We need a steering wheel lock of the kind that ties the wheel to the brake or clutch pedal, so that the pedal can't be pressed and the wheel hardly turns. It's for owners of ordinary older cars who want something a thief sees from the pavement and skips. It will sit on the accessory shelf as a cheap product, and we plan on 100,000 a year.

It has to take wheel rims 28 to 40 mm thick and pedal arms 6 to 15 mm thick. Measured over the far sides of rim and arm, the distance runs from 550 to 750 mm, and the two never line up at the same angle in any two cars. Adjust it in steps of 10 mm or less. Stowed, it should be 650 mm long at most, and it should weigh under 1 kg. Locked, it must hold a pull of 1.5 kN between wheel and pedal. It mustn't mark the wheel.

People will fit it in the dark, leaning in through the door. Once unlocked it should adjust with a pull of less than 30 N, stay where it's put when held upright, and never come apart in the hand. The key should come out both locked and unlocked, with two keys per lock and at least 2,000 different keys across the range. Count on a hard turn of 1 N m on the key. It lives in a car: wet shoes, grit, frost, and 80 °C in summer sun.

# The design

## What the pull does to the bar

The bar works in tension, with a hook at each end. A hook's seat lies beside the bar, so the pull also bends it. With a hook radius of 30 mm and both hooks on the same side, the moment is 1,500 N × 30 mm = 45 N m. This bending sizes the bar; the direct tension is small.

The hooks must close to less than 550 mm and open beyond 750 mm between their inner faces. They must also swivel against each other, locked or not.

## Choosing the sliding bar

| Choice | Taken | Alternative | Why it loses |
|---|---|---|---|
| Inner member | solid rod | a second tube | the locking grooves are 1.7 mm deep, which would cut through a 1.6 mm wall |
| Locking marks | grooves all round | notches on one side | notches fix the angle between the hooks |
| Rod diameter | 12 mm | 10 mm | root of 6.6 mm: 45 N m / 28 mm³ = 1,600 MPa |
| | | 14 mm | about 160 g more in rod and hook alone, which passes 1 kg |
| Pin layout | four rows of two | one row of eight | at the same 3.5 mm spacing the lock grows by 19 mm |

The rod slides in a 16 × 1.6 mm tube with 0.8 mm of play. A housing on the tube's end carries the lock and guides the rod more closely, in a 12.3 mm bore about 45 mm long.

There are 28 grooves, 8 mm apart. Each is about 7.6 mm wide at the surface, with its crowned edges, so they can't sit much closer. They lock the hooks at 539 to 755 mm between inner faces.

At a groove's root, 8.6 mm across, bending gives 45 N m / 62 mm³ = 720 MPa and tension adds 26 MPa. A notch factor near 1.4 brings this to about 1,050 MPa. C45 hardened to 42 HRC yields at about 1,100 MPa, so the margin is thin. The round roots, of 3.2 mm radius, keep the notch factor that low.

## A bolt that the pull can't turn

A 6.2 mm round bolt lies across the rod, its axis 7.5 mm from the rod's. One side is cut flat. Locked, the round side reaches 1.6 mm into a groove, or 1.35 mm with all play taken up. After half a turn the flat faces the rod and clears it by 0.6 mm, or 0.35 mm with the same play taken up. A sprung pawl would let the bar close without the key, but it needs a spring and a release cam as well.

The groove's flank stands at 38° to the rod's axis, so the pull also pushes the bolt sideways with 1,500 / tan 38° = 1.9 kN. The bolt bends between its bearings above and below the rod: 1,920 × 13.6 / 4 = 6.5 N m, over 10.2 mm³, is 640 MPa. The pull itself bends it along the rod too, which makes about 780 MPa at the worst point, an edge of the flat. That calls for hardened 42CrMo4. The force on a round bolt passes through its axis, so pulling on the hooks doesn't turn the lock.

## Clicks, and an end that stays in

Opposite the bolt, a 5 mm ball is sprung into the same groove and lines it up for the bolt. The spring gives about 8 N where the ball leaves the flank: 8 × tan 38° = 6.3 N before friction, and I estimate 9 to 11 N with it. Rod, hook and sleeve weigh about 4 N. Held by the wheel hook, the rest hangs on the ball instead, about 5 N.

Past the last groove, the ball drops into a deeper one. Its centre then lies 0.7 mm below the lip, against an upright flank that has no slope to lift it. The other flank is a 20° ramp, which lets the rod back in. The ramp takes 8.8 mm, so this last step is 13.5 mm. Inward, the sleeve's end meets the housing.

## Eight pins and a key that comes out twice

Two chambers lie behind each fin of a cross-shaped key. Opposite rows have the same depths and neighbouring rows are staggered. The pins therefore line up with their drivers at 0° and 180° but not at 90°, and the key comes out at both ends of the turn. A lug on the plug stops it there.

Three cut depths in eight places give 3⁸ = 6,561 combinations. Leaving out half as too regular still gives over 3,000. One taller fin lets the key home in one position only.

## Joining steel to the casting

The tube can't be welded to zinc. It goes 38 mm into a socket with epoxy, but epoxy softens in a hot cabin. A 3 mm dowel across a notch in the tube can therefore carry the pull alone: 1,500 N over 6 mm² of tube is 250 MPa, against 355. Its hole is blind at one end, so it can't be driven through.

## Pieces and how they're made

| Piece | Material | Process | What it asks |
|---|---|---|---|
| Tube | S355 | bent over a mandrel, notched, powder coated | one radius, 1.75 diameters; bonded end masked |
| Housing | zinc | die cast, bored, reamed, powder coated | draft, walls mostly of 1.5 to 4.5 mm, ribs instead of lumps |
| Rod | C45 | turned | grooved while straight |
| Wheel hook | C45 | bent, butt welded to the rod; both then hardened and zinc plated | plain bar in the bend |
| Sleeve | TPE | moulded over the hook | even wall |
| Bolt | 42CrMo4 | headed, milled, hardened | 0.2 mm of play, so no grinding |
| Shell, plug | brass C360 | turned, cross drilled; plug broached and milled | keyway right through |
| Pins, drivers, chamber caps | brass C260 | headed from wire | simple round shapes |
| Detent cap | 23MnB4 | headed, knurled, hardened | short, straight bore |
| Springs | stainless wire for the pins, spring steel for the detent | coiled | guided ends |
| Key | zinc | die cast, cuts milled to code, nickel plated | parting line through the bow |

Rod and hook could be one bar, grooved and then bent. Two pieces keep turning and bending separate, at the price of a weld, which the sleeve covers. At 42 HRC, hydrogen from the plating can crack the steel under load, so baking right after it must be added.

I buy the ball, both 3 mm dowels, the tube's end plug and the key ring.

## Building it from the lock outward

1. Put plug and key into the shell, then load and cap one chamber at a time.
2. Weld, harden and plate rod and hook, and mould the sleeve on.
3. Glue the painted tube into the painted housing and press in its dowel.
4. Slide in the rod, drop in the bolt, seat the cylinder on it and press in the retaining dowel.
5. Press in the detent cap with its greased spring and ball. The rod is now captive.
6. Add the end plug, ring and spare key.

## Check against the brief

| Target | Verdict |
|---|---|
| Pedal can't be pressed, wheel hardly turns | not shown: the steps can leave nearly 8 mm of slack, whose effect has to be tried in cars |
| 550 to 750 mm | met: 539 to 755 mm in the regular grooves |
| Steps of 10 mm or less | met from 539 to 755 mm, at 8 mm; missed at the last step, 13.5 mm, which lies beyond the range asked for |
| Rims to 40 mm, arms to 15 mm | met: gaps of about 44 and 40 mm at the narrowest |
| Hooks at any angle | met: the rod turns freely, locked or not |
| 650 mm stowed | met: 571 mm |
| Under 1 kg | met: about 0.9 kg |
| 1.5 kN | to be tested: about 1,050 of 1,100 MPa at a groove's root; if it yields, the rod needs a stronger steel. Housing and tube bend are still to be worked out |
| Under 30 N, stays put | to be tested: 9 to 11 N estimated, at the low end when well greased |
| Never comes apart | to be tested: it rests on one ball and its cap, whose hold against a jerk must be calculated first |
| Key out at both ends, two keys, 2,000 codes | met: out at 0° and 180°, two keys, over 3,000 codes |
| 1 N m on the key | to be tested: 69 MPa in the key's 4.2 mm neck, but the 1.2 mm fins in the keyway are weaker. Taking it all, they'd see about 240 MPa, past zinc's shear yield of about 130. Unless the core's 2 mm in the plug proves to take enough of it, they must be thicker |
| Doesn't mark the wheel | to be tested: the sleeve covers the rim's seat and closes over the hook's tip with 1.75 mm of TPE. Ending 1.5 mm short of the tip, it would leave bare steel that can knock the rim |
| Seen from outside | met: red tube, housing and sleeve |
| 80 °C, frost, wet and grit | to be tested: nothing is sealed; bolt and detent rely on grease. If ice jams the keyway or the blind bolt hole, they need a cover and a drain |
| Cheap | not costed: pieces, tools and assembly need pricing at 100,000 a year |

One habit has to be learned: hard against the outward stop, the groove's lip blocks the bolt. The user must push the bar back slightly before turning the key.

design.py (build123d, millimetres) builds the pieces and their assembly, and ends with product, the parts list, where each made piece names the folder of its shop programs. Its other words: bodies: what moves as one, the first standing still; joins: how the copies of a body hold; joints: a tree, each at 0 in the pose drawn; after: joints that move first; holds_by: the pair that keeps a setting, or hand, or load; stops: copies that meet at the end of a range; couples: gears, screws, belts and cables; followers: pushed along until they touch; springs: their two ends; order: each copy with the way it comes from, and how far; show: about six seconds of the product at work; stands: false if it is held, hung or bolted down; mounted: what a wall, door or bench holds; comes_out: pulls right out; along: threaded on before the wire is fixed; in_place: wound, tied or threaded where it sits; yearly: how many are made in a year; spec: the ratings, loads, sizes and flows of such a product; turn: leaves its place by turning.

FILE: design.py
"""Steering-wheel-to-pedal lock, drawn locked, three steps out, with the key in.

x runs along the rod toward the pedal hook, z toward the key, y toward the bolt.
"""
from math import cos, hypot, radians, sqrt, tan

from build123d import *


# Tube with the pedal hook
TUBE_D = 16
TUBE_WALL = 1.6
TUBE_CHAMFER = 0.5  # leads into the housing
TUBE_END_X = 8  # it seats on a shoulder in the housing
TUBE_PIN_AT = (15, 8.4)  # a dowel lies across it there, half in the housing
TUBE_PIN_L = 12
NOTCH_D = 3.2  # takes that dowel
PEDAL_BEND_X = 389
PEDAL_R = 28
PEDAL_ANGLE = 177
PEDAL_LEG = 75

# Rod, wheel hook and sleeve
ROD_D = 12
ROD_CHAMFER = 1
WELD_X = -80  # under the sleeve
WHEEL_BEND_X = -132
WHEEL_R = 30
WHEEL_ANGLE = 172
WHEEL_LEG = 56
SWIVEL = -52
SLEEVE_D = 15.5
SLEEVE_TIP = 1.75  # its wall over the hook's tip
RIBS = 24
RIB_H = 0.3

# Ring grooves of the rod
PITCH = 8
GROOVES = 28
GROOVE_ROOT_D = 8.6
GROOVE_R = 3.2
GROOVE_FLANK = 38  # degrees to the axis
CROWN_R = 1.5
STOP_STEP = 13.5  # on to a last, deeper groove, whose upright flank meets the ball on its equator
STOP_ROOT_D = 5.6
STOP_RAMP = 20
STOP_R = 1
STOP_HEAD = 8
BALL_D = 5
DRAWN_OUT = 3 * PITCH
GROOVE_X = [k * PITCH - DRAWN_OUT for k in range(GROOVES)]
STOP_X = GROOVE_X[-1] + STOP_STEP
STOP_FOOT_X, STOP_FLANK_X = STOP_X - 0.5, STOP_X + BALL_D / 2
ROD_TIP_X = STOP_FLANK_X + STOP_HEAD

# Housing
BARREL_D = 21
BARREL_X = (-37, 46)
BARREL_DRAFT = 0.5
NOSE_D = 17.5
MOUTH_X = -44
SLEEVE_X = MOUTH_X - DRAWN_OUT
MOUTH_D = 14
MOUTH_L = 6
GUIDE_D = 12.3  # the rod slides in it
SOCKET_D = 16.25  # takes tube to EN 10305-3, 16.12 at the most, with a gap for epoxy
RIB_L = 19  # round the tube's dowel
RIB_Y, RIB_Z = (3, 12), (-8.5, 7.5)
OFFSET = 7.5  # rod's axis to the axis of bolt and key
BOSS_D = 24
FACE_Z = 26
BAND_D = 25
BAND_Z = (6, 14)
COLUMN_D = 11  # round the bolt
COLUMN_Z = (-6, 5)
GUSSET_X = 36
GUSSET_Y = (3, 5, 18)  # inner edge, tip, root
GUSSET_Z = 7.5
GUSSET_T = (1.8, 2.5)  # tip, root
PAD_D = 10.5
PAD_Y = 11
SEAT_D = 17.25
RECESS_D = 14
LUG_RECESS_D = 12.5
CORE_DRAFT = 2
CAST_R = 0.5
DOWEL_HOLE = 2.98  # reamed under size, to grip the two 3 m6 dowels

# Bolt
BOLT_HOLE = 6.4
BOLT_D = 6.2
BOLT_FLOOR_Z = -8
BOLT_FLAT = 0.9  # from its axis
BOLT_FLAT_W = 10
BOLT_FLAT_R = 0.5
TANG_T = 2.4
TANG_H = 2.4

# Detent
CAP_D = 10
CAP_H = 3.5
CAP_EDGE = 1.5
CAP_HOLE = 7.5
CAP_TIGHT = 0.1  # over the knurl
CAP_SHANK = 4.7
CAP_BORE = 5.2
CAP_ROOF = 0.8
DETENT_SPRING = dict(wire=0.5, outer=4.7, active_coils=3, free_length=7.3)

# Key cylinder; depths run down from its face
PLAY = 0.1
SHELL_D = SEAT_D - PLAY
SHELL_L = 14.5
SHELL_BORE = 8
PLUG_D = SHELL_BORE - PLAY / 2
COLLAR_D = 11.5
COLLAR_T = 1.8
LUG_X = 3.5  # its inner face
LUG_W = 3
LUG_H = 1.6
SLOT_W = 2.5
DOT_D = 1
DOT_R, DOT_ANGLE = 5.2, 30
DOT_DEPTH = 0.4
RETAINER_L = 6
RETAINER_DEPTH = 3.5
RETAINER_HOLE = 3  # its depth in the shell: blind, so that the dowel can't reach the plug
EDGE = 0.2  # broken edges
TAIL = SHELL_L + PLAY + COLLAR_T  # depth of the collar's underside
PLUG_L = TAIL + LUG_H
SLOT_TOP = TAIL - TANG_H
LEDGE_Z = FACE_Z - SHELL_L
FLOOR_Z = FACE_Z - TAIL - PLAY
BOLT_Z = (BOLT_FLOOR_Z + PLAY, FLOOR_Z - PLAY)

# Pin tumblers
CHAMBER_D = 2
CHAMBER_POINT_R = 1.05  # where the drill's point ends in the plug
CHAMBER_DEPTHS = (5, 8.5), (7, 10.5)  # opposite rows are alike, so the key comes out at 0 and 180 degrees, and only there
PIN_D = CHAMBER_D - PLAY
PIN_TIP_D = 0.6
PIN_CONE = 0.5
PIN_LEAD, PIN_LEAD_ANGLE = 0.2, 20  # a side, under the crown: leads a lifted pin into the shell, wherever the plug stands in its end play
DIP = 0.1  # with the key in, each driver dips this far into the plug, whose turn lifts it out
SHEAR_R = PLUG_D / 2 - DIP
DRIVER_L, DRIVER_EDGE = 2, 0.1
PIN_SPRING = dict(wire=0.12, outer=1.45, active_coils=6, free_length=4.3)
CHAMBER_CAP_D, CHAMBER_CAP_L = 2.08, 1.2
CHAMBER_CAP_BORE, CHAMBER_CAP_FLOOR = 1.6, 0.3
CHAMBER_CAP_R = 8.5  # its outer face, just under the shell's skin
CUTS = {1: 0.1, 2: 0.5, 3: 0.9}  # by the code's digit, which also picks the short, middle or long pin
KEY_CODE = (3, 1, 1, 3, 3, 2, 1, 2)  # of the lock that is drawn; each lock is cut and pinned to the next code in the code book
CHAMBERS = [(90 * fin, depth) for fin in range(4) for depth in CHAMBER_DEPTHS[fin % 2]]  # angle, depth

# Cross key
FIN_T = 1.2
FIN_R = 2.5  # on the blade
SHANK_R = 2.9
FIN_ROOT = 0.3
CORE_D = 4.2
CORE_L = 2  # the core runs this far into the plug and ends in the shoulder; one tall fin beside it lets the key in one way round
PILOT_D = 2.2  # for the broach
BLADE_L = 13.5
POINT_L, POINT_R = 2, 0.8
CUT_FLAT = 1.2
CUT_FLANK = 35
SHANK_L = 10
BOW_Z = 24.5
BOW_W, BOW_H, BOW_T = 17, 21, 2.2
EYE_Z = 29.5
EYE_W, EYE_H = 6.5, 5
PANEL_Z = 21.5
PANEL_W, PANEL_H, PANEL_DEPTH = 10, 8, 0.2
STIPPLE, STIPPLE_PITCH, STIPPLE_DEPTH = 0.6, 1.2, 0.1

# Bought pieces
DOWEL_D, DOWEL_LEAD = 3, 0.5
SPLIT_RING_D = 16  # outer diameter
SPLIT_RING_WIRE = 1.4  # wire width, across the ring
SPLIT_RING_T = 1  # thickness of one turn
SPLIT_RING_THICK = 2.04  # thickness of both turns
SPLIT_RING_STEP = 40  # arc over which the wire steps across
RING_HANGS = (5.5, 2.5, 24), (0, 45, 0)  # its centre over the cylinder's face, and its lean
SPARE_HANGS = (0, 4.5, 28.5), (20, 9, 0)  # the spare key's eye, and its lean
END_PLUG_D, END_PLUG_HEAD, END_PLUG_RIM = 16.5, 5.5, 2.5
END_PLUG_DEEP = 11

ON_BASE = (Align.CENTER, Align.CENTER, Align.MIN)
HANGING = (Align.CENTER, Align.CENTER, Align.MAX)
KEY_AXIS = Axis((0, OFFSET, 0), (0, 0, 1))
DRILL_POINT = tan(radians(31))  # rise of a 118 degree point


def hook_path(start_x, bend_x, radius, angle, leg):
    """Centre line of a J: along x, round toward -z, and back."""
    with BuildLine(Plane.XZ) as path:
        shank = Line((start_x, 0), (bend_x, 0))
        bend = JernArc(shank @ 1, shank % 1, radius, angle if bend_x < start_x else -angle)
        Line(bend @ 1, bend @ 1 + (bend % 1) * leg)
    return path.wire()


def make_tube():
    # The bend is drawn over a mandrel and stays round, without the pinches of a crushed bend
    with BuildPart() as tube:
        with BuildSketch(Plane.YZ.offset(TUBE_END_X)):
            Circle(TUBE_D / 2)
            Circle(TUBE_D / 2 - TUBE_WALL, mode=Mode.SUBTRACT)
        sweep(path=hook_path(TUBE_END_X, PEDAL_BEND_X, PEDAL_R, PEDAL_ANGLE, PEDAL_LEG))
        chamfer([end.outer_wire().edge() for end in tube.faces().filter_by(GeomType.PLANE)], TUBE_CHAMFER)
        with Locations(TUBE_PIN_AT):
            Cylinder(NOTCH_D / 2, TUBE_D, mode=Mode.SUBTRACT)
    return tube.part


def make_hook(start_x=WELD_X):
    with BuildPart() as hook:
        with BuildSketch(Plane.YZ.offset(start_x)):
            Circle(ROD_D / 2)
        sweep(path=hook_path(start_x, WHEEL_BEND_X, WHEEL_R, WHEEL_ANGLE, WHEEL_LEG))
        chamfer([end.edge() for end in hook.faces().filter_by(GeomType.PLANE)], ROD_CHAMFER)
    return hook.part


def make_rod():
    """Ring grooves with crowned lands; the last has a ramp back in, and the upright flank that stops the rod."""
    top, stop_r = ROD_D / 2, STOP_ROOT_D / 2
    vee_r = GROOVE_ROOT_D / 2 + GROOVE_R - GROOVE_R / cos(radians(GROOVE_FLANK))  # where a groove's flanks would meet
    half = (top - vee_r) / tan(radians(GROOVE_FLANK))
    ramp_x = STOP_FOOT_X - (top - stop_r) / tan(radians(STOP_RAMP))
    with BuildPart() as rod:
        with BuildSketch() as side:
            Polygon((WELD_X, 0), (ROD_TIP_X, 0), (ROD_TIP_X, top), (STOP_FLANK_X, top), (STOP_FLANK_X, stop_r), (STOP_FOOT_X, stop_r), (ramp_x, top),
                    *[corner for x in GROOVE_X[::-1] for corner in ((x + half, top), (x, vee_r), (x - half, top))], (WELD_X, top), align=None)
            for r, radius, to_x in ((top, CROWN_R, GROOVE_X[-1] + PITCH / 2), (vee_r, GROOVE_R, STOP_X), (stop_r, STOP_R, ROD_TIP_X)):
                fillet([v for v in side.vertices() if abs(v.Y - r) < 0.001 and WELD_X < v.X < to_x], radius)
        revolve(axis=Axis.X)
        chamfer(rod.edges().filter_by(GeomType.CIRCLE).sort_by(Axis.X)[-1], ROD_CHAMFER)
    return rod.part


def make_sleeve():
    with BuildPart() as sleeve:
        with BuildSketch(Plane.YZ.offset(SLEEVE_X)):
            with BuildLine():
                wave = [Vector(SLEEVE_D / 2 - RIB_H * (k % 2), 0).rotate(Axis.Z, k * 180 / RIBS) for k in range(2 * RIBS + 1)]
                flanks = [(a + b) / 2 for a, b in zip(wave, wave[1:])]
                for k in range(2 * RIBS):
                    ThreePointArc(flanks[k - 1], wave[k], flanks[k])
            make_face()
        sweep(path=hook_path(SLEEVE_X, WHEEL_BEND_X, WHEEL_R, WHEEL_ANGLE, WHEEL_LEG + SLEEVE_TIP))
        add(make_hook(0), mode=Mode.SUBTRACT)  # open toward the housing, closed over the hook's tip
    return sleeve.part


def make_housing_body():
    """The outside of the casting. The die parts across the boss and opens along the barrel."""
    with BuildPart() as body:
        with BuildSketch():
            slope = tan(radians(BARREL_DRAFT))
            ends = [(x, BARREL_D / 2 - abs(x) * slope) for x in BARREL_X]
            nose = [(BARREL_X[0], NOSE_D / 2), (MOUTH_X, NOSE_D / 2 - (BARREL_X[0] - MOUTH_X) * tan(radians(CORE_DRAFT)))]
            Polygon((MOUTH_X, 0), (BARREL_X[1], 0), ends[1], (0, BARREL_D / 2), ends[0], *nose, align=None)
        revolve(axis=Axis.X)
        fillet([edge for face in body.faces().filter_by(Axis.X) for edge in face.edges()], CAST_R)
        with BuildSketch(Plane.YZ.shift_origin((0, OFFSET, 0))) as boss:  # boss, band, and the column round the bolt
            with BuildLine():
                side = Polyline((0, COLUMN_Z[0] - COLUMN_D / 2), (0, FACE_Z), (BOSS_D / 2, FACE_Z), (BOSS_D / 2, BAND_Z[1] + 0.5),
                                (BAND_D / 2, BAND_Z[1]), (BAND_D / 2, BAND_Z[0]), (COLUMN_D / 2, COLUMN_Z[1]), (COLUMN_D / 2, COLUMN_Z[0]))
                RadiusArc(side @ 1, side @ 0, COLUMN_D / 2)
            make_face()
            for z, radius in ((FACE_Z, CAST_R), (BAND_Z[0], 1), (COLUMN_Z[1], 1.5)):
                fillet([v for v in boss.vertices() if v.X > 0 and abs(v.Y - z) < 0.001], radius)
        revolve(axis=KEY_AXIS)
        fillet(body.edges().filter_by(GeomType.BSPLINE), CAST_R)
        for tip_x in (-GUSSET_X, GUSSET_X):
            for x, y, thick in zip((tip_x, 0), GUSSET_Y[1:], GUSSET_T):
                with BuildSketch(Plane.YZ.offset(x)):
                    with Locations((GUSSET_Y[0], GUSSET_Z)):
                        Rectangle(y - GUSSET_Y[0], thick, align=(Align.MIN, Align.CENTER))
            loft()
        with BuildSketch(Plane.YZ):
            with Locations((RIB_Y[0], RIB_Z[0])):
                RectangleRounded(RIB_Y[1] - RIB_Y[0], RIB_Z[1] - RIB_Z[0], 1, align=Align.MIN)
        extrude(amount=RIB_L, taper=1)
        with Locations(Plane.XZ):
            Cylinder(PAD_D / 2, PAD_Y, align=ON_BASE)
    return body.part


def make_lug_recess():
    # The cast half round in which the plug's lug turns
    with BuildPart() as recess:
        with BuildSketch(Plane.XY.offset(FLOOR_Z)):
            with Locations((0, OFFSET)):
                Circle(LUG_RECESS_D / 2)
            with Locations((0, OFFSET - LUG_W / 2 - PLAY)):
                Rectangle(BOSS_D, BOSS_D, align=(Align.CENTER, Align.MIN), mode=Mode.INTERSECT)
        extrude(amount=-LUG_H - CAST_R, taper=CORE_DRAFT)
        fillet(recess.faces().sort_by(Axis.Z)[0].edges(), 0.4)
    return recess.part


def make_mouth():
    # The cast lead-in to the rod's guide
    with BuildPart() as mouth:
        with BuildSketch(Plane.XY.shift_origin((MOUTH_X, 0, 0))):
            throat = MOUTH_D / 2 - MOUTH_L * tan(radians(CORE_DRAFT))
            Polygon((0, 0), (MOUTH_L + 2, 0), (MOUTH_L + 2, throat - 1), (MOUTH_L, throat), (0, MOUTH_D / 2), align=None)
        revolve(axis=Axis.X)
    return mouth.part


def make_housing():
    with BuildPart() as housing:
        add(make_housing_body())
        add([make_lug_recess(), make_mouth()], mode=Mode.SUBTRACT)
        with Locations(Plane.YZ):
            Hole(GUIDE_D / 2)
        with Locations(Plane.YZ.offset(TUBE_END_X)):
            Cylinder(SOCKET_D / 2, BARREL_X[1], align=ON_BASE, mode=Mode.SUBTRACT)
        with Locations((*TUBE_PIN_AT, TUBE_PIN_L / 2 + 0.5)):  # blind, so that the dowel can't be driven out
            Cylinder(DOWEL_HOLE / 2, BARREL_D, align=HANGING, mode=Mode.SUBTRACT)
        with Locations((0, OFFSET, FACE_Z)):
            for d, floor_z in ((SEAT_D, LEDGE_Z), (RECESS_D, FLOOR_Z), (BOLT_HOLE, BOLT_FLOOR_Z)):
                Cylinder(d / 2, FACE_Z - floor_z, align=HANGING, mode=Mode.SUBTRACT)
        with Locations(Plane.XZ):
            Cylinder(CAP_HOLE / 2, PAD_Y, align=ON_BASE, mode=Mode.SUBTRACT)
        with Locations(Plane.XZ.shift_origin((0, 0, FACE_Z - RETAINER_DEPTH))):
            Cylinder(DOWEL_HOLE / 2, BOSS_D / 2, align=ON_BASE, mode=Mode.SUBTRACT)
    return housing.part


def make_bolt_blank():
    with BuildPart() as blank:
        with Locations((0, 0, BOLT_Z[0])):
            Cylinder(BOLT_D / 2, BOLT_Z[1] + TANG_H - BOLT_Z[0], align=ON_BASE)
        chamfer(blank.edges().filter_by(GeomType.CIRCLE), EDGE)
    return blank.part


def make_bolt():
    # Half a turn swings its round side, or its flat, toward the rod
    with BuildPart() as bolt:
        add(make_bolt_blank())
        with BuildSketch(Plane.YZ):
            with Locations((BOLT_FLAT, 0)):
                RectangleRounded(BOLT_D, BOLT_FLAT_W, BOLT_FLAT_R, align=(Align.MIN, Align.CENTER))
        extrude(amount=BOLT_D, both=True, mode=Mode.SUBTRACT)
        with Locations((0, 0, BOLT_Z[1])), GridLocations(TANG_T + BOLT_D, 0, 2, 1):
            Box(BOLT_D, 2 * BOLT_D, 2 * TANG_H, align=ON_BASE, mode=Mode.SUBTRACT)
    return bolt.part


def chamber_places(radius):
    """One place a pin stack, at that radius in the cylinder, z pointing outward."""
    return [Rot(0, 0, angle) * Location((radius, 0, -depth), (0, 90, 0)) for angle, depth in CHAMBERS]


def make_shell():
    with BuildPart() as shell:
        Cylinder(SHELL_D / 2, SHELL_L, align=HANGING)
        chamfer(shell.edges().filter_by(GeomType.CIRCLE), EDGE)
        Hole(SHELL_BORE / 2)
        with Locations(*chamber_places(0)):
            Cylinder(CHAMBER_D / 2, SEAT_D, align=ON_BASE, mode=Mode.SUBTRACT)
        with Locations(Location((0, RETAINER_HOLE - SHELL_D / 2, -RETAINER_DEPTH), (90, 0, 0))):
            Cylinder((DOWEL_D + PLAY) / 2, SEAT_D, align=ON_BASE, mode=Mode.SUBTRACT)
        with PolarLocations(DOT_R, 1, start_angle=DOT_ANGLE):  # the dot on the side where the key's tall fin stands when locked
            Cylinder(DOT_D / 2, DOT_DEPTH, align=HANGING, mode=Mode.SUBTRACT)
    return shell.part


def cross(radius, tall, thick):
    """Four fins, of which the one along x reaches to tall."""
    with BuildSketch() as section:
        Rectangle(thick, 2 * radius)
        with Locations(((tall - radius) / 2, 0)):
            Rectangle(tall + radius, thick)
    return section.sketch


def keyway():
    return cross(FIN_R + PLAY, SHANK_R + PLAY, FIN_T + 2 * PLAY)


def make_plug():
    point = CHAMBER_D / 2 * DRILL_POINT
    with BuildPart() as plug:
        Cylinder(PLUG_D / 2, TAIL, align=HANGING)
        chamfer(plug.edges().sort_by(Axis.Z)[-1], EDGE)
        with Locations((0, 0, -PLUG_L)):
            Cylinder(COLLAR_D / 2, LUG_H + COLLAR_T, align=ON_BASE)
        with BuildSketch(Plane.XY.offset(-TAIL)):  # all but the stop lug is cut back
            Circle(COLLAR_D)
            with Locations((LUG_X, 0)):
                Rectangle(COLLAR_D, LUG_W, align=(Align.MIN, Align.CENTER), mode=Mode.SUBTRACT)
        extrude(amount=-LUG_H, mode=Mode.SUBTRACT)
        with Locations((0, 0, -SLOT_TOP)):
            Box(SLOT_W, 2 * COLLAR_D, PLUG_L, align=HANGING, mode=Mode.SUBTRACT)
        Hole(PILOT_D / 2)
        Cylinder(CORE_D / 2 + PLAY, CORE_L, align=HANGING, mode=Mode.SUBTRACT)
        extrude(keyway(), amount=-PLUG_L, mode=Mode.SUBTRACT)
        with Locations(*chamber_places(CHAMBER_POINT_R + point)):
            Cylinder(CHAMBER_D / 2, PLUG_D, align=ON_BASE, mode=Mode.SUBTRACT)
            Cone(0, CHAMBER_D / 2, point, align=HANGING, mode=Mode.SUBTRACT)
    return plug.part


def make_key_pin(cut, lead=0):
    # Stands in its cut of the key, with its crown just inside the plug
    length = SHEAR_R - FIN_R + cut
    crown_d = PIN_D - 2 * lead
    rim = length - PLUG_D / 2 + sqrt(PLUG_D**2 - crown_d**2) / 2
    taper = [(PIN_D / 2, rim - lead / tan(radians(PIN_LEAD_ANGLE)))] if lead else []
    with BuildPart() as pin:
        with BuildSketch(Plane.XZ):
            with BuildLine():
                side = Polyline((0, length), (0, 0), (PIN_TIP_D / 2, 0), (PIN_D / 2, PIN_CONE), *taper, (crown_d / 2, rim))
                RadiusArc(side @ 0, side @ 1, PLUG_D / 2)
            make_face()
        revolve(axis=Axis.Z)
    return pin.part


def make_short_pin():
    return make_key_pin(CUTS[1])


def make_middle_pin():
    return make_key_pin(CUTS[2], PIN_LEAD)


def make_long_pin():
    return make_key_pin(CUTS[3], PIN_LEAD)


def make_driver():
    # Solid, and alike at both ends
    with BuildPart() as driver:
        Cylinder(PIN_D / 2, DRIVER_L, align=ON_BASE)
        chamfer(driver.edges().filter_by(GeomType.CIRCLE), DRIVER_EDGE)
    return driver.part


def make_chamber_cap():
    # A cup that seats a spring and closes its chamber
    with BuildPart() as cap:
        Cylinder(CHAMBER_CAP_D / 2, CHAMBER_CAP_L, align=HANGING)
        chamfer(cap.edges().sort_by(Axis.Z)[0], 0.08)
        with Locations((0, 0, -CHAMBER_CAP_FLOOR)):
            Cylinder(CHAMBER_CAP_BORE / 2, CHAMBER_CAP_L, align=HANGING, mode=Mode.SUBTRACT)
    return cap.part


def key_section(radius, tall, core):
    with BuildSketch() as section:
        add(cross(radius, tall, FIN_T))
        if core:
            Circle(CORE_D / 2)
        else:
            fillet([v for v in section.vertices() if hypot(v.X, v.Y) < FIN_T], FIN_ROOT)
    return section.sketch


def stipple_places():
    """A diagonal grid on the bow, clear of its rim, panel, eye and neck."""
    def inside(x, z, middle, width, height):
        return hypot(2 * x / width, 2 * (z - middle) / height) < 1

    grid = [STIPPLE_PITCH * Vector(i, k).rotate(Axis.Z, 45) + Vector(0, BOW_Z) for i in range(-8, 9) for k in range(-8, 9)]
    clear = [(PANEL_Z, PANEL_W + 1.4, PANEL_H + 1.4), (EYE_Z, EYE_W + 2.4, EYE_H + 2.4), (BOW_Z - BOW_H / 2, CORE_D + 1.4, 9)]
    return [p for p in grid if inside(p.X, p.Y, BOW_Z, BOW_W - 2, BOW_H - 2) and not any(inside(p.X, p.Y, *patch) for patch in clear)]

def make_key_blank():
    """The cylinder's face lies on z = 0, the bow in the XZ plane."""
    with BuildPart() as blank:
        extrude(key_section(FIN_R, FIN_R, False), amount=-BLADE_L)
        extrude(key_section(FIN_R, SHANK_R, True), amount=-CORE_L)
        extrude(key_section(SHANK_R, SHANK_R, True), amount=SHANK_L)
        with BuildSketch(Plane.XZ.shift_origin((POINT_R, 0, -BLADE_L))):  # the point that lifts the pins
            Polygon((0, 0), (2 * (FIN_R - POINT_R), 0), (2 * (FIN_R - POINT_R), 2 * POINT_L), align=None)
        revolve(axis=Axis.Z, mode=Mode.SUBTRACT)
        with BuildPart() as bow:
            with BuildSketch(Plane.XZ):
                with Locations((0, BOW_Z)):
                    Ellipse(BOW_W / 2, BOW_H / 2)
                with Locations((0, EYE_Z)):
                    SlotOverall(EYE_W, EYE_H, mode=Mode.SUBTRACT)
            extrude(amount=BOW_T / 2, both=True)
            fillet([edge for face in bow.faces().filter_by(Axis.Y) for edge in face.edges()], 0.5)
            with BuildSketch(Plane.XZ.offset(BOW_T / 2 - PANEL_DEPTH / 2), Plane.XZ.offset(PANEL_DEPTH / 2 - BOW_T / 2)):
                with Locations((0, PANEL_Z)):
                    Ellipse(PANEL_W / 2, PANEL_H / 2)
            extrude(amount=PANEL_DEPTH / 2, both=True, mode=Mode.SUBTRACT)
            with BuildSketch(Plane.XZ.offset(BOW_T / 2), Plane.XZ.offset(-BOW_T / 2)):  # stipple, for grip
                with Locations(*stipple_places()):
                    Rectangle(STIPPLE, STIPPLE, rotation=45)
            extrude(amount=STIPPLE_DEPTH, both=True, mode=Mode.SUBTRACT)
        with BuildSketch(Plane.XZ):  # the neck, which runs out into the bow
            rim = BOW_Z - BOW_H / 2
            Polygon((0, SHANK_L), (CORE_D / 2, SHANK_L), (CORE_D / 2, rim + 1.5), (0, rim + 4), align=None)
        revolve(axis=Axis.Z)
    return blank.part


def key_cut(cut):
    """Corners (radius, length from its middle) of one cut, from 1 mm outside the fin and back."""
    mouth = CUT_FLAT / 2 + (cut + 1) / tan(radians(CUT_FLANK))
    return [(FIN_R + 1, mouth), (FIN_R - cut, CUT_FLAT / 2), (FIN_R - cut, -CUT_FLAT / 2), (FIN_R + 1, -mouth)]


def make_key():
    with BuildPart() as key:
        add(make_key_blank())
        for (angle, depth), digit in zip(CHAMBERS, KEY_CODE):
            with BuildSketch(Plane.XZ.rotated((0, 0, angle)).shift_origin((0, 0, -depth))):
                Polygon(*key_cut(CUTS[digit]), align=None)
            extrude(amount=FIN_T, both=True, mode=Mode.SUBTRACT)
    return key.part


def make_dome(d, height, rim):
    with BuildPart() as dome:
        with BuildSketch(Plane.XZ):
            with BuildLine():
                side = Polyline((0, height), (0, 0), (d / 2, 0), (d / 2, rim))
                TangentArc(side @ 0, side @ 1, tangent=(1, 0))
            make_face()
        revolve(axis=Axis.Z)
    return dome.part


def make_detent_cap():
    """Its knurled shank is pressed into the housing, and guides the ball."""
    with BuildPart() as cap:
        Cylinder(CAP_D / 2, CAP_H, align=ON_BASE)
        fillet(cap.edges().sort_by(Axis.Z)[-1], CAP_EDGE)
        Cylinder((CAP_HOLE + CAP_TIGHT) / 2, CAP_SHANK, align=HANGING)
        chamfer(cap.edges().sort_by(Axis.Z)[0], EDGE)
        with Locations((0, 0, CAP_H - CAP_ROOF)):
            Cylinder(CAP_BORE / 2, CAP_H + CAP_SHANK, align=HANGING, mode=Mode.SUBTRACT)
    return cap.part


def make_detent_ball():
    # Centres each groove on the bolt; sunk past its centre in the last one, it stops the rod
    with BuildPart() as ball:
        Sphere(BALL_D / 2)
    return ball.part


def make_spring(sizes, length):
    with BuildPart() as spring:
        Cylinder(sizes["outer"] / 2, length, align=ON_BASE)
        Hole(sizes["outer"] / 2 - sizes["wire"])
    return spring.part


BALL_Y = (GROOVE_ROOT_D + BALL_D) / 2  # its centre, from the rod's axis
DETENT_SEATS = (BALL_Y + sqrt((BALL_D / 2) ** 2 - (DETENT_SPRING["outer"] / 2 - DETENT_SPRING["wire"]) ** 2), PAD_Y + CAP_H - CAP_ROOF)
PIN_SEATS = (SHEAR_R + DRIVER_L, CHAMBER_CAP_R - CHAMBER_CAP_FLOOR)


def make_detent_spring():
    return make_spring(DETENT_SPRING, DETENT_SEATS[1] - DETENT_SEATS[0])


def make_pin_spring():
    return make_spring(PIN_SPRING, PIN_SEATS[1] - PIN_SEATS[0])


def make_dowel(length):
    """Hardened dowel pin, m6. Its lead lies on z = 0."""
    with BuildPart() as pin:
        with Locations((0, 0, DOWEL_LEAD)):
            Cylinder(DOWEL_D / 2, length - DOWEL_LEAD, align=ON_BASE)
        fillet(pin.edges().sort_by(Axis.Z)[-1], 0.08 * DOWEL_D)
        Cone(DOWEL_D / 2 - DOWEL_LEAD * tan(radians(15)), DOWEL_D / 2, DOWEL_LEAD, align=ON_BASE)
    return pin.part


def make_retainer():
    return make_dowel(RETAINER_L)


def make_tube_pin():
    return make_dowel(TUBE_PIN_L)


def make_end_plug():
    """Stock ribbed plug for 16 mm tube with a wall of 1 to 2 mm."""
    # Its ribs are about 14 across until the tube folds them; drawn folded
    bore = TUBE_D / 2 - TUBE_WALL
    with BuildPart() as plug:
        add(make_dome(END_PLUG_D, END_PLUG_HEAD, END_PLUG_RIM))
        Cylinder(bore - 1.2, END_PLUG_DEEP, align=HANGING)
        with Locations(*[(0, 0, -k * END_PLUG_DEEP / 5) for k in range(1, 5)]):
            Cylinder(bore + PLAY / 2, 0.9)
        Cylinder(bore - 2.4, END_PLUG_DEEP, align=HANGING, mode=Mode.SUBTRACT)
    return plug.part


def make_split_ring_ring():
    mean = (SPLIT_RING_D - SPLIT_RING_WIRE) / 2
    with BuildPart() as ring:
        for turn, start in ((0, SPLIT_RING_STEP / 2 + 2), (1, SPLIT_RING_STEP / 2)):
            with BuildSketch(Plane.XZ.rotated((0, 0, start))):
                with Locations((mean, SPLIT_RING_T / 2 + turn * (SPLIT_RING_THICK - SPLIT_RING_T))):
                    RectangleRounded(SPLIT_RING_WIRE, SPLIT_RING_T, 0.3 * SPLIT_RING_T)
            revolve(axis=Axis.Z, revolution_arc=358 - SPLIT_RING_STEP)
        for k in range(7):  # the wire steps from the lower turn up to the upper one
            rise = (k / 6) ** 2 * (3 - k / 3)
            with BuildSketch(Plane.XZ.rotated((0, 0, (k / 6 - 0.5) * SPLIT_RING_STEP))):
                with Locations((mean, SPLIT_RING_T / 2 + rise * (SPLIT_RING_THICK - SPLIT_RING_T))):
                    RectangleRounded(SPLIT_RING_WIRE, SPLIT_RING_T, 0.3 * SPLIT_RING_T)
        loft()
    return ring.part


def at(place, x=0, y=0, z=0):
    return [round(v, 3) for v in (place * Pos(x, y, z)).position]


def way(place, x=0, y=0, z=0):
    return [round(a - b, 3) for a, b in zip(at(place, x, y, z), at(place))]


PEDAL_END = hook_path(TUBE_END_X, PEDAL_BEND_X, PEDAL_R, PEDAL_ANGLE, PEDAL_LEG).location_at(1)
BAR = Pos(0, 0, END_PLUG_D / 2 - PEDAL_END.position.Z)
HOOK = BAR * Rot(SWIVEL, 0, 0)
CYLINDER = BAR * Pos(0, OFFSET, FACE_Z)
DETENT = BAR * Rot(90, 0, 0)
KEY_PINS = [(digit, CYLINDER * place * Pos(0, 0, FIN_R - CUTS[digit])) for digit, place in zip(KEY_CODE, chamber_places(0))]
RING = CYLINDER * Location(*RING_HANGS) * Pos(0, 0, -SPLIT_RING_THICK / 2)
SPARE_KEY = CYLINDER * Location(*SPARE_HANGS) * Pos(0, 0, -EYE_Z)

if __name__ == "__main__":
    key = make_key()
    assembly = Compound(children=[
        BAR * make_tube(),  # Tube-1
        BAR * PEDAL_END * make_end_plug(),  # End plug-1
        BAR * make_housing(),  # Housing-1
        BAR * Location((*TUBE_PIN_AT, TUBE_PIN_L / 2), (180, 0, 0)) * make_tube_pin(),  # Tube pin-1
        HOOK * make_rod(),  # Rod-1
        HOOK * make_hook(),  # Hook-1
        HOOK * make_sleeve(),  # Sleeve-1
        BAR * Pos(0, OFFSET, 0) * make_bolt(),  # Bolt-1
        CYLINDER * make_shell(),  # Shell-1
        CYLINDER * make_plug(),  # Plug-1
        *[place * make_short_pin() for digit, place in KEY_PINS if digit == 1],  # Short pin
        *[place * make_middle_pin() for digit, place in KEY_PINS if digit == 2],  # Middle pin
        *[place * make_long_pin() for digit, place in KEY_PINS if digit == 3],  # Long pin
        *[CYLINDER * place * make_driver() for place in chamber_places(SHEAR_R)],  # Driver
        *[CYLINDER * place * make_pin_spring() for place in chamber_places(PIN_SEATS[0])],  # Pin spring
        *[CYLINDER * place * make_chamber_cap() for place in chamber_places(CHAMBER_CAP_R)],  # Chamber cap
        CYLINDER * Location((0, RETAINER_L + PLAY - BOSS_D / 2, -RETAINER_DEPTH), (90, 0, 0)) * make_retainer(),  # Retaining pin-1
        DETENT * Pos(0, 0, BALL_Y) * make_detent_ball(),  # Detent ball-1
        DETENT * Pos(0, 0, DETENT_SEATS[0]) * make_detent_spring(),  # Detent spring-1
        DETENT * Pos(0, 0, PAD_Y) * make_detent_cap(),  # Detent cap-1
        CYLINDER * key,  # Key-1
        SPARE_KEY * key,  # Key-2
        RING * make_split_ring_ring(),  # Key ring-1
    ])

RED = "#e8141e"
PULL = 1500  # rated pull between the hooks, in newtons
OUT, KEYWARD, CAPWARD, BELOW = [-1, 0, 0], [0, 0, 1], [0, -1, 0], [0, 0, -1]
PIN_NAMES = [f"{('Short', 'Middle', 'Long')[digit - 1]} pin-{KEY_CODE[:n + 1].count(digit)}" for n, digit in enumerate(KEY_CODE)]
PIN_REST_R = CHAMBER_POINT_R + 0.05  # a key pin's tip, when its cone lies on the chamber's floor
TUMBLERS = [(n + 1, PIN_NAMES[n], CYLINDER * place, [PIN_REST_R - FIN_R + CUTS[digit], CUTS[digit]])
            for n, (digit, place) in enumerate(zip(KEY_CODE, chamber_places(0)))]

product = {
    "name": "Steering-wheel-to-pedal lock",
    "yearly": 100000,
    "stands": False,  # it hangs between wheel and pedal
    "mounted": ["Hook-1"],  # it hangs on the wheel's rim; nothing is bolted
    "pieces": {
        "Tube": {"folder": "tube", "material": "structural steel S355", "finish": f"{RED} paint"},
        "Housing": {"folder": "housing", "material": "zinc", "finish": f"{RED} paint"},
        "Rod": {"folder": "rod", "material": "steel C45", "finish": "zinc steel"},
        "Hook": {"folder": "hook", "material": "steel C45", "finish": "zinc steel"},
        "Sleeve": {"folder": "sleeve", "material": "TPE", "finish": "#ee1c18 plastic"},
        "Bolt": {"folder": "bolt", "material": "alloy steel 42CrMo4", "finish": "blackened steel"},
        "Shell": {"folder": "shell", "material": "brass C360", "finish": "brass"},
        "Plug": {"folder": "plug", "material": "brass C360", "finish": "brass"},
        "Long pin": {"folder": "long_pin", "material": "brass C260", "finish": "brass"},
        "Middle pin": {"folder": "middle_pin", "material": "brass C260", "finish": "brass"},
        "Short pin": {"folder": "short_pin", "material": "brass C260", "finish": "brass"},
        "Driver": {"folder": "driver", "material": "brass C260", "finish": "brass"},
        "Pin spring": {"folder": "pin_spring", "material": "stainless steel 304", "finish": "stainless steel"},
        "Chamber cap": {"folder": "chamber_cap", "material": "brass C260", "finish": "brass"},
        "Detent spring": {"folder": "detent_spring", "material": "spring steel", "finish": "blackened steel"},
        "Detent cap": {"folder": "detent_cap", "material": "bolt steel 23MnB4", "finish": "blackened steel"},
        "Key": {"folder": "key", "material": "zinc", "finish": "nickel"},
        "Detent ball": {"bought": "BALL 5"},
        "Retaining pin": {"bought": "hardened dowel pin 3 m6 x 6, steel, DIN 6325", "material": "hardened steel, 60 HRC", "finish": "ground steel", "grams": 0.33},
        "Tube pin": {"bought": "hardened dowel pin 3 m6 x 12, steel, ISO 8734", "material": "hardened steel, 60 HRC", "finish": "ground steel", "grams": 0.67},
        "End plug": {"bought": "domed tube end plug, for tube dia. 16 x 1-2", "material": "polyethylene", "finish": "black plastic", "grams": 1.3},
        "Key ring": {"bought": "split key ring 16, inside 13.2, wire 1.4 x 1, 3.6 kg", "material": "spring steel, nickel plated", "finish": "nickel", "grams": 0.9},
    },
    "bodies": {
        "frame": ["Tube-1", "Housing-1"],
        "rod": ["Rod-1", "Hook-1", "Sleeve-1"],
        "detent": ["Detent ball-1"],
        "plug": ["Plug-1"],
        "bolt": ["Bolt-1"],
        "keys": ["Key-1", "Key ring-1", "Key-2"],
        **{f"pin {n}": [pin] for n, pin, _, _ in TUMBLERS},
        **{f"driver {n}": [f"Driver-{n}"] for n, _, _, _ in TUMBLERS},
    },
    "joins": [
        ["Housing-1", "Tube-1", "glue"],  # epoxy fills the socket's play; the dowel in the tube's notch takes the pull
        ["Tube pin-1", "Housing-1", "press"],
        ["End plug-1", "Tube-1", "press"],
        ["Detent cap-1", "Housing-1", "press"],
        ["Retaining pin-1", "Housing-1", "press"],
        *[[f"Chamber cap-{n}", "Shell-1", "press"] for n, _, _, _ in TUMBLERS],
        ["Hook-1", "Rod-1", "weld"],  # flash butt weld through the whole section, trimmed flush; then hardened and plated as one
        ["Sleeve-1", "Hook-1", "overmould"],
        ["Key ring-1", "Key-1", "linked"],
        ["Key ring-1", "Key-2", "linked"],
    ],
    "joints": [
        {"name": "unlock", "type": "hinge", "on": "frame", "moves": "plug", "at": at(CYLINDER), "axis": KEYWARD, "range": [0, 180],
         "holds_by": ["Driver-1", "Plug-1"]},  # at either end the drivers click into the plug, and block it once the key is out
        {"name": "bolt", "type": "hinge", "on": "frame", "moves": "bolt", "at": at(CYLINDER), "axis": KEYWARD, "range": [0, 180]},
        {"name": "key", "type": "slide", "on": "plug", "moves": "keys", "at": at(CYLINDER), "axis": KEYWARD, "range": [0, BLADE_L + 5],
         "comes_out": True, "holds_by": ["Long pin-1", "Key-1"]},
        # The rod swivels without end, locked or not; only its slide waits for the bolt
        {"name": "bar", "type": "turn-slide", "on": "frame", "moves": "rod", "at": at(BAR), "axis": OUT,
         "range": {"slide": [-DRAWN_OUT, STOP_X], "turn": [-180, 180]}, "after": {"unlock": 180}, "holds_by": ["Detent ball-1", "Rod-1"]},
        {"name": "detent", "type": "slide", "on": "frame", "moves": "detent", "at": at(DETENT, z=BALL_Y), "axis": CAPWARD,
         "range": [(STOP_ROOT_D - GROOVE_ROOT_D) / 2, (ROD_D - GROOVE_ROOT_D) / 2]},
        *[{"name": f"{kind} {n}", "type": "slide", "on": on, "moves": f"{kind} {n}", "at": at(place, z=PLUG_D / 2), "axis": way(place, z=1), "range": travel}
          for kind, on in (("pin", "plug"), ("driver", "frame")) for n, _, place, travel in TUMBLERS],
    ],
    "stops": [
        {"joint": "unlock", "at": 0, "between": ["Plug-1", "Housing-1"]},
        {"joint": "unlock", "at": 180, "between": ["Plug-1", "Housing-1"]},
        {"joint": "key", "at": 0, "between": ["Key-1", "Plug-1"]},
        {"joint": "bar.slide", "at": -DRAWN_OUT, "between": ["Sleeve-1", "Housing-1"]},
        {"joint": "bar.slide", "at": STOP_X, "between": ["Rod-1", "Detent ball-1"]},
    ],
    "couples": [{"follows": "bolt", "drive": "unlock", "ratio": 1, "between": ["Bolt-1", "Plug-1"]}],  # a tang in a slot
    "followers": [
        {"joint": "detent", "between": ["Detent ball-1", "Rod-1"], "toward": -1},
        *[{"joint": f"pin {n}", "between": [pin, "Key-1"], "toward": -1} for n, pin, _, _ in TUMBLERS],
        # Half a turn brings the pin of the opposite row under each driver
        *[{"joint": f"driver {n}", "between": [f"Driver-{n}", pin, PIN_NAMES[n - 1 - len(CHAMBERS) // 2], "Plug-1"], "toward": -1} for n, pin, _, _ in TUMBLERS],
    ],
    "springs": [
        {"copy": "Detent spring-1", "from": ["detent", at(DETENT, z=DETENT_SEATS[0])], "to": ["frame", at(DETENT, z=DETENT_SEATS[1])]},
        *[{"copy": f"Pin spring-{n}", "from": [f"driver {n}", at(place, z=PIN_SEATS[0])], "to": ["frame", at(place, z=PIN_SEATS[1])]}
          for n, _, place, _ in TUMBLERS],
    ],
    "order": [
        {"group": "cylinder", "steps": [
            {"put": ["Shell-1"]},
            {"put": ["Plug-1"], "from": BELOW, "travel": 20},
            {"put": ["Key-1"], "from": KEYWARD, "travel": 20},
            # Each chamber is turned upward, loaded and capped before the next
            *[{"put": [copy], "from": way(place, z=1), "travel": 10}
              for n, pin, place, _ in TUMBLERS for copy in (pin, f"Driver-{n}", f"Pin spring-{n}", f"Chamber cap-{n}")],
        ]},
        {"group": "wheel hook", "steps": [
            {"put": ["Rod-1"]},
            {"put": ["Hook-1"], "from": OUT, "travel": 20},
            {"put": ["Sleeve-1"], "in_place": "poured"},  # injection moulded on it
        ]},
        {"group": "loaded cap", "steps": [  # grease keeps spring and ball in the cap until it is pressed home
            {"put": ["Detent cap-1"]},
            *[{"put": [copy], "from": way(DETENT, z=-1), "travel": 15} for copy in ("Detent spring-1", "Detent ball-1")],
        ]},
        {"put": ["Housing-1"]},
        {"put": ["Tube-1"], "from": [1, 0, 0], "travel": 50},  # both are painted by now; slid to the shoulder, and turned until the dowel's hole is clear
        {"put": ["Tube pin-1"], "from": BELOW, "travel": 20},
        {"put": ["@wheel hook"], "from": OUT, "travel": 270},
        {"put": ["Bolt-1"], "from": KEYWARD, "travel": 40},
        {"put": ["@cylinder"], "from": KEYWARD, "travel": 25},
        {"put": ["Retaining pin-1"], "from": CAPWARD, "travel": 15},
        {"put": ["@loaded cap"], "from": CAPWARD, "travel": 15},
        {"put": ["End plug-1"], "from": way(PEDAL_END, z=1), "travel": 15},
        {"put": ["Key ring-1"], "in_place": "threaded"},
        {"put": ["Key-2"], "along": "Key ring-1"},
    ],
    "spec": {"size": [595, None, None], "grams": 900,
             "loads": [{"on": "Hook-1", "newtons": PULL, "way": OUT, "at": at(HOOK, WHEEL_BEND_X - WHEEL_R + ROD_D / 2, 0, -WHEEL_R)},
                       {"on": "Tube-1", "newtons": PULL, "way": [1, 0, 0], "at": at(BAR, PEDAL_BEND_X + PEDAL_R - TUBE_D / 2, 0, -PEDAL_R)},
                       {"joint": "unlock", "newton_metres": 1}]},  # all that finger and thumb put on the key
    "show": [
        {"move": {"unlock": 180}, "seconds": 1},
        {"move": {"bar.slide": STOP_X}, "seconds": 1.6},
        {"move": {"bar.slide": 6 * PITCH, "bar.turn": 45}, "seconds": 1.4},
        {"move": {"unlock": 0}, "seconds": 1},
        {"move": {"key": BLADE_L + 5}, "seconds": 1},
    ],
}
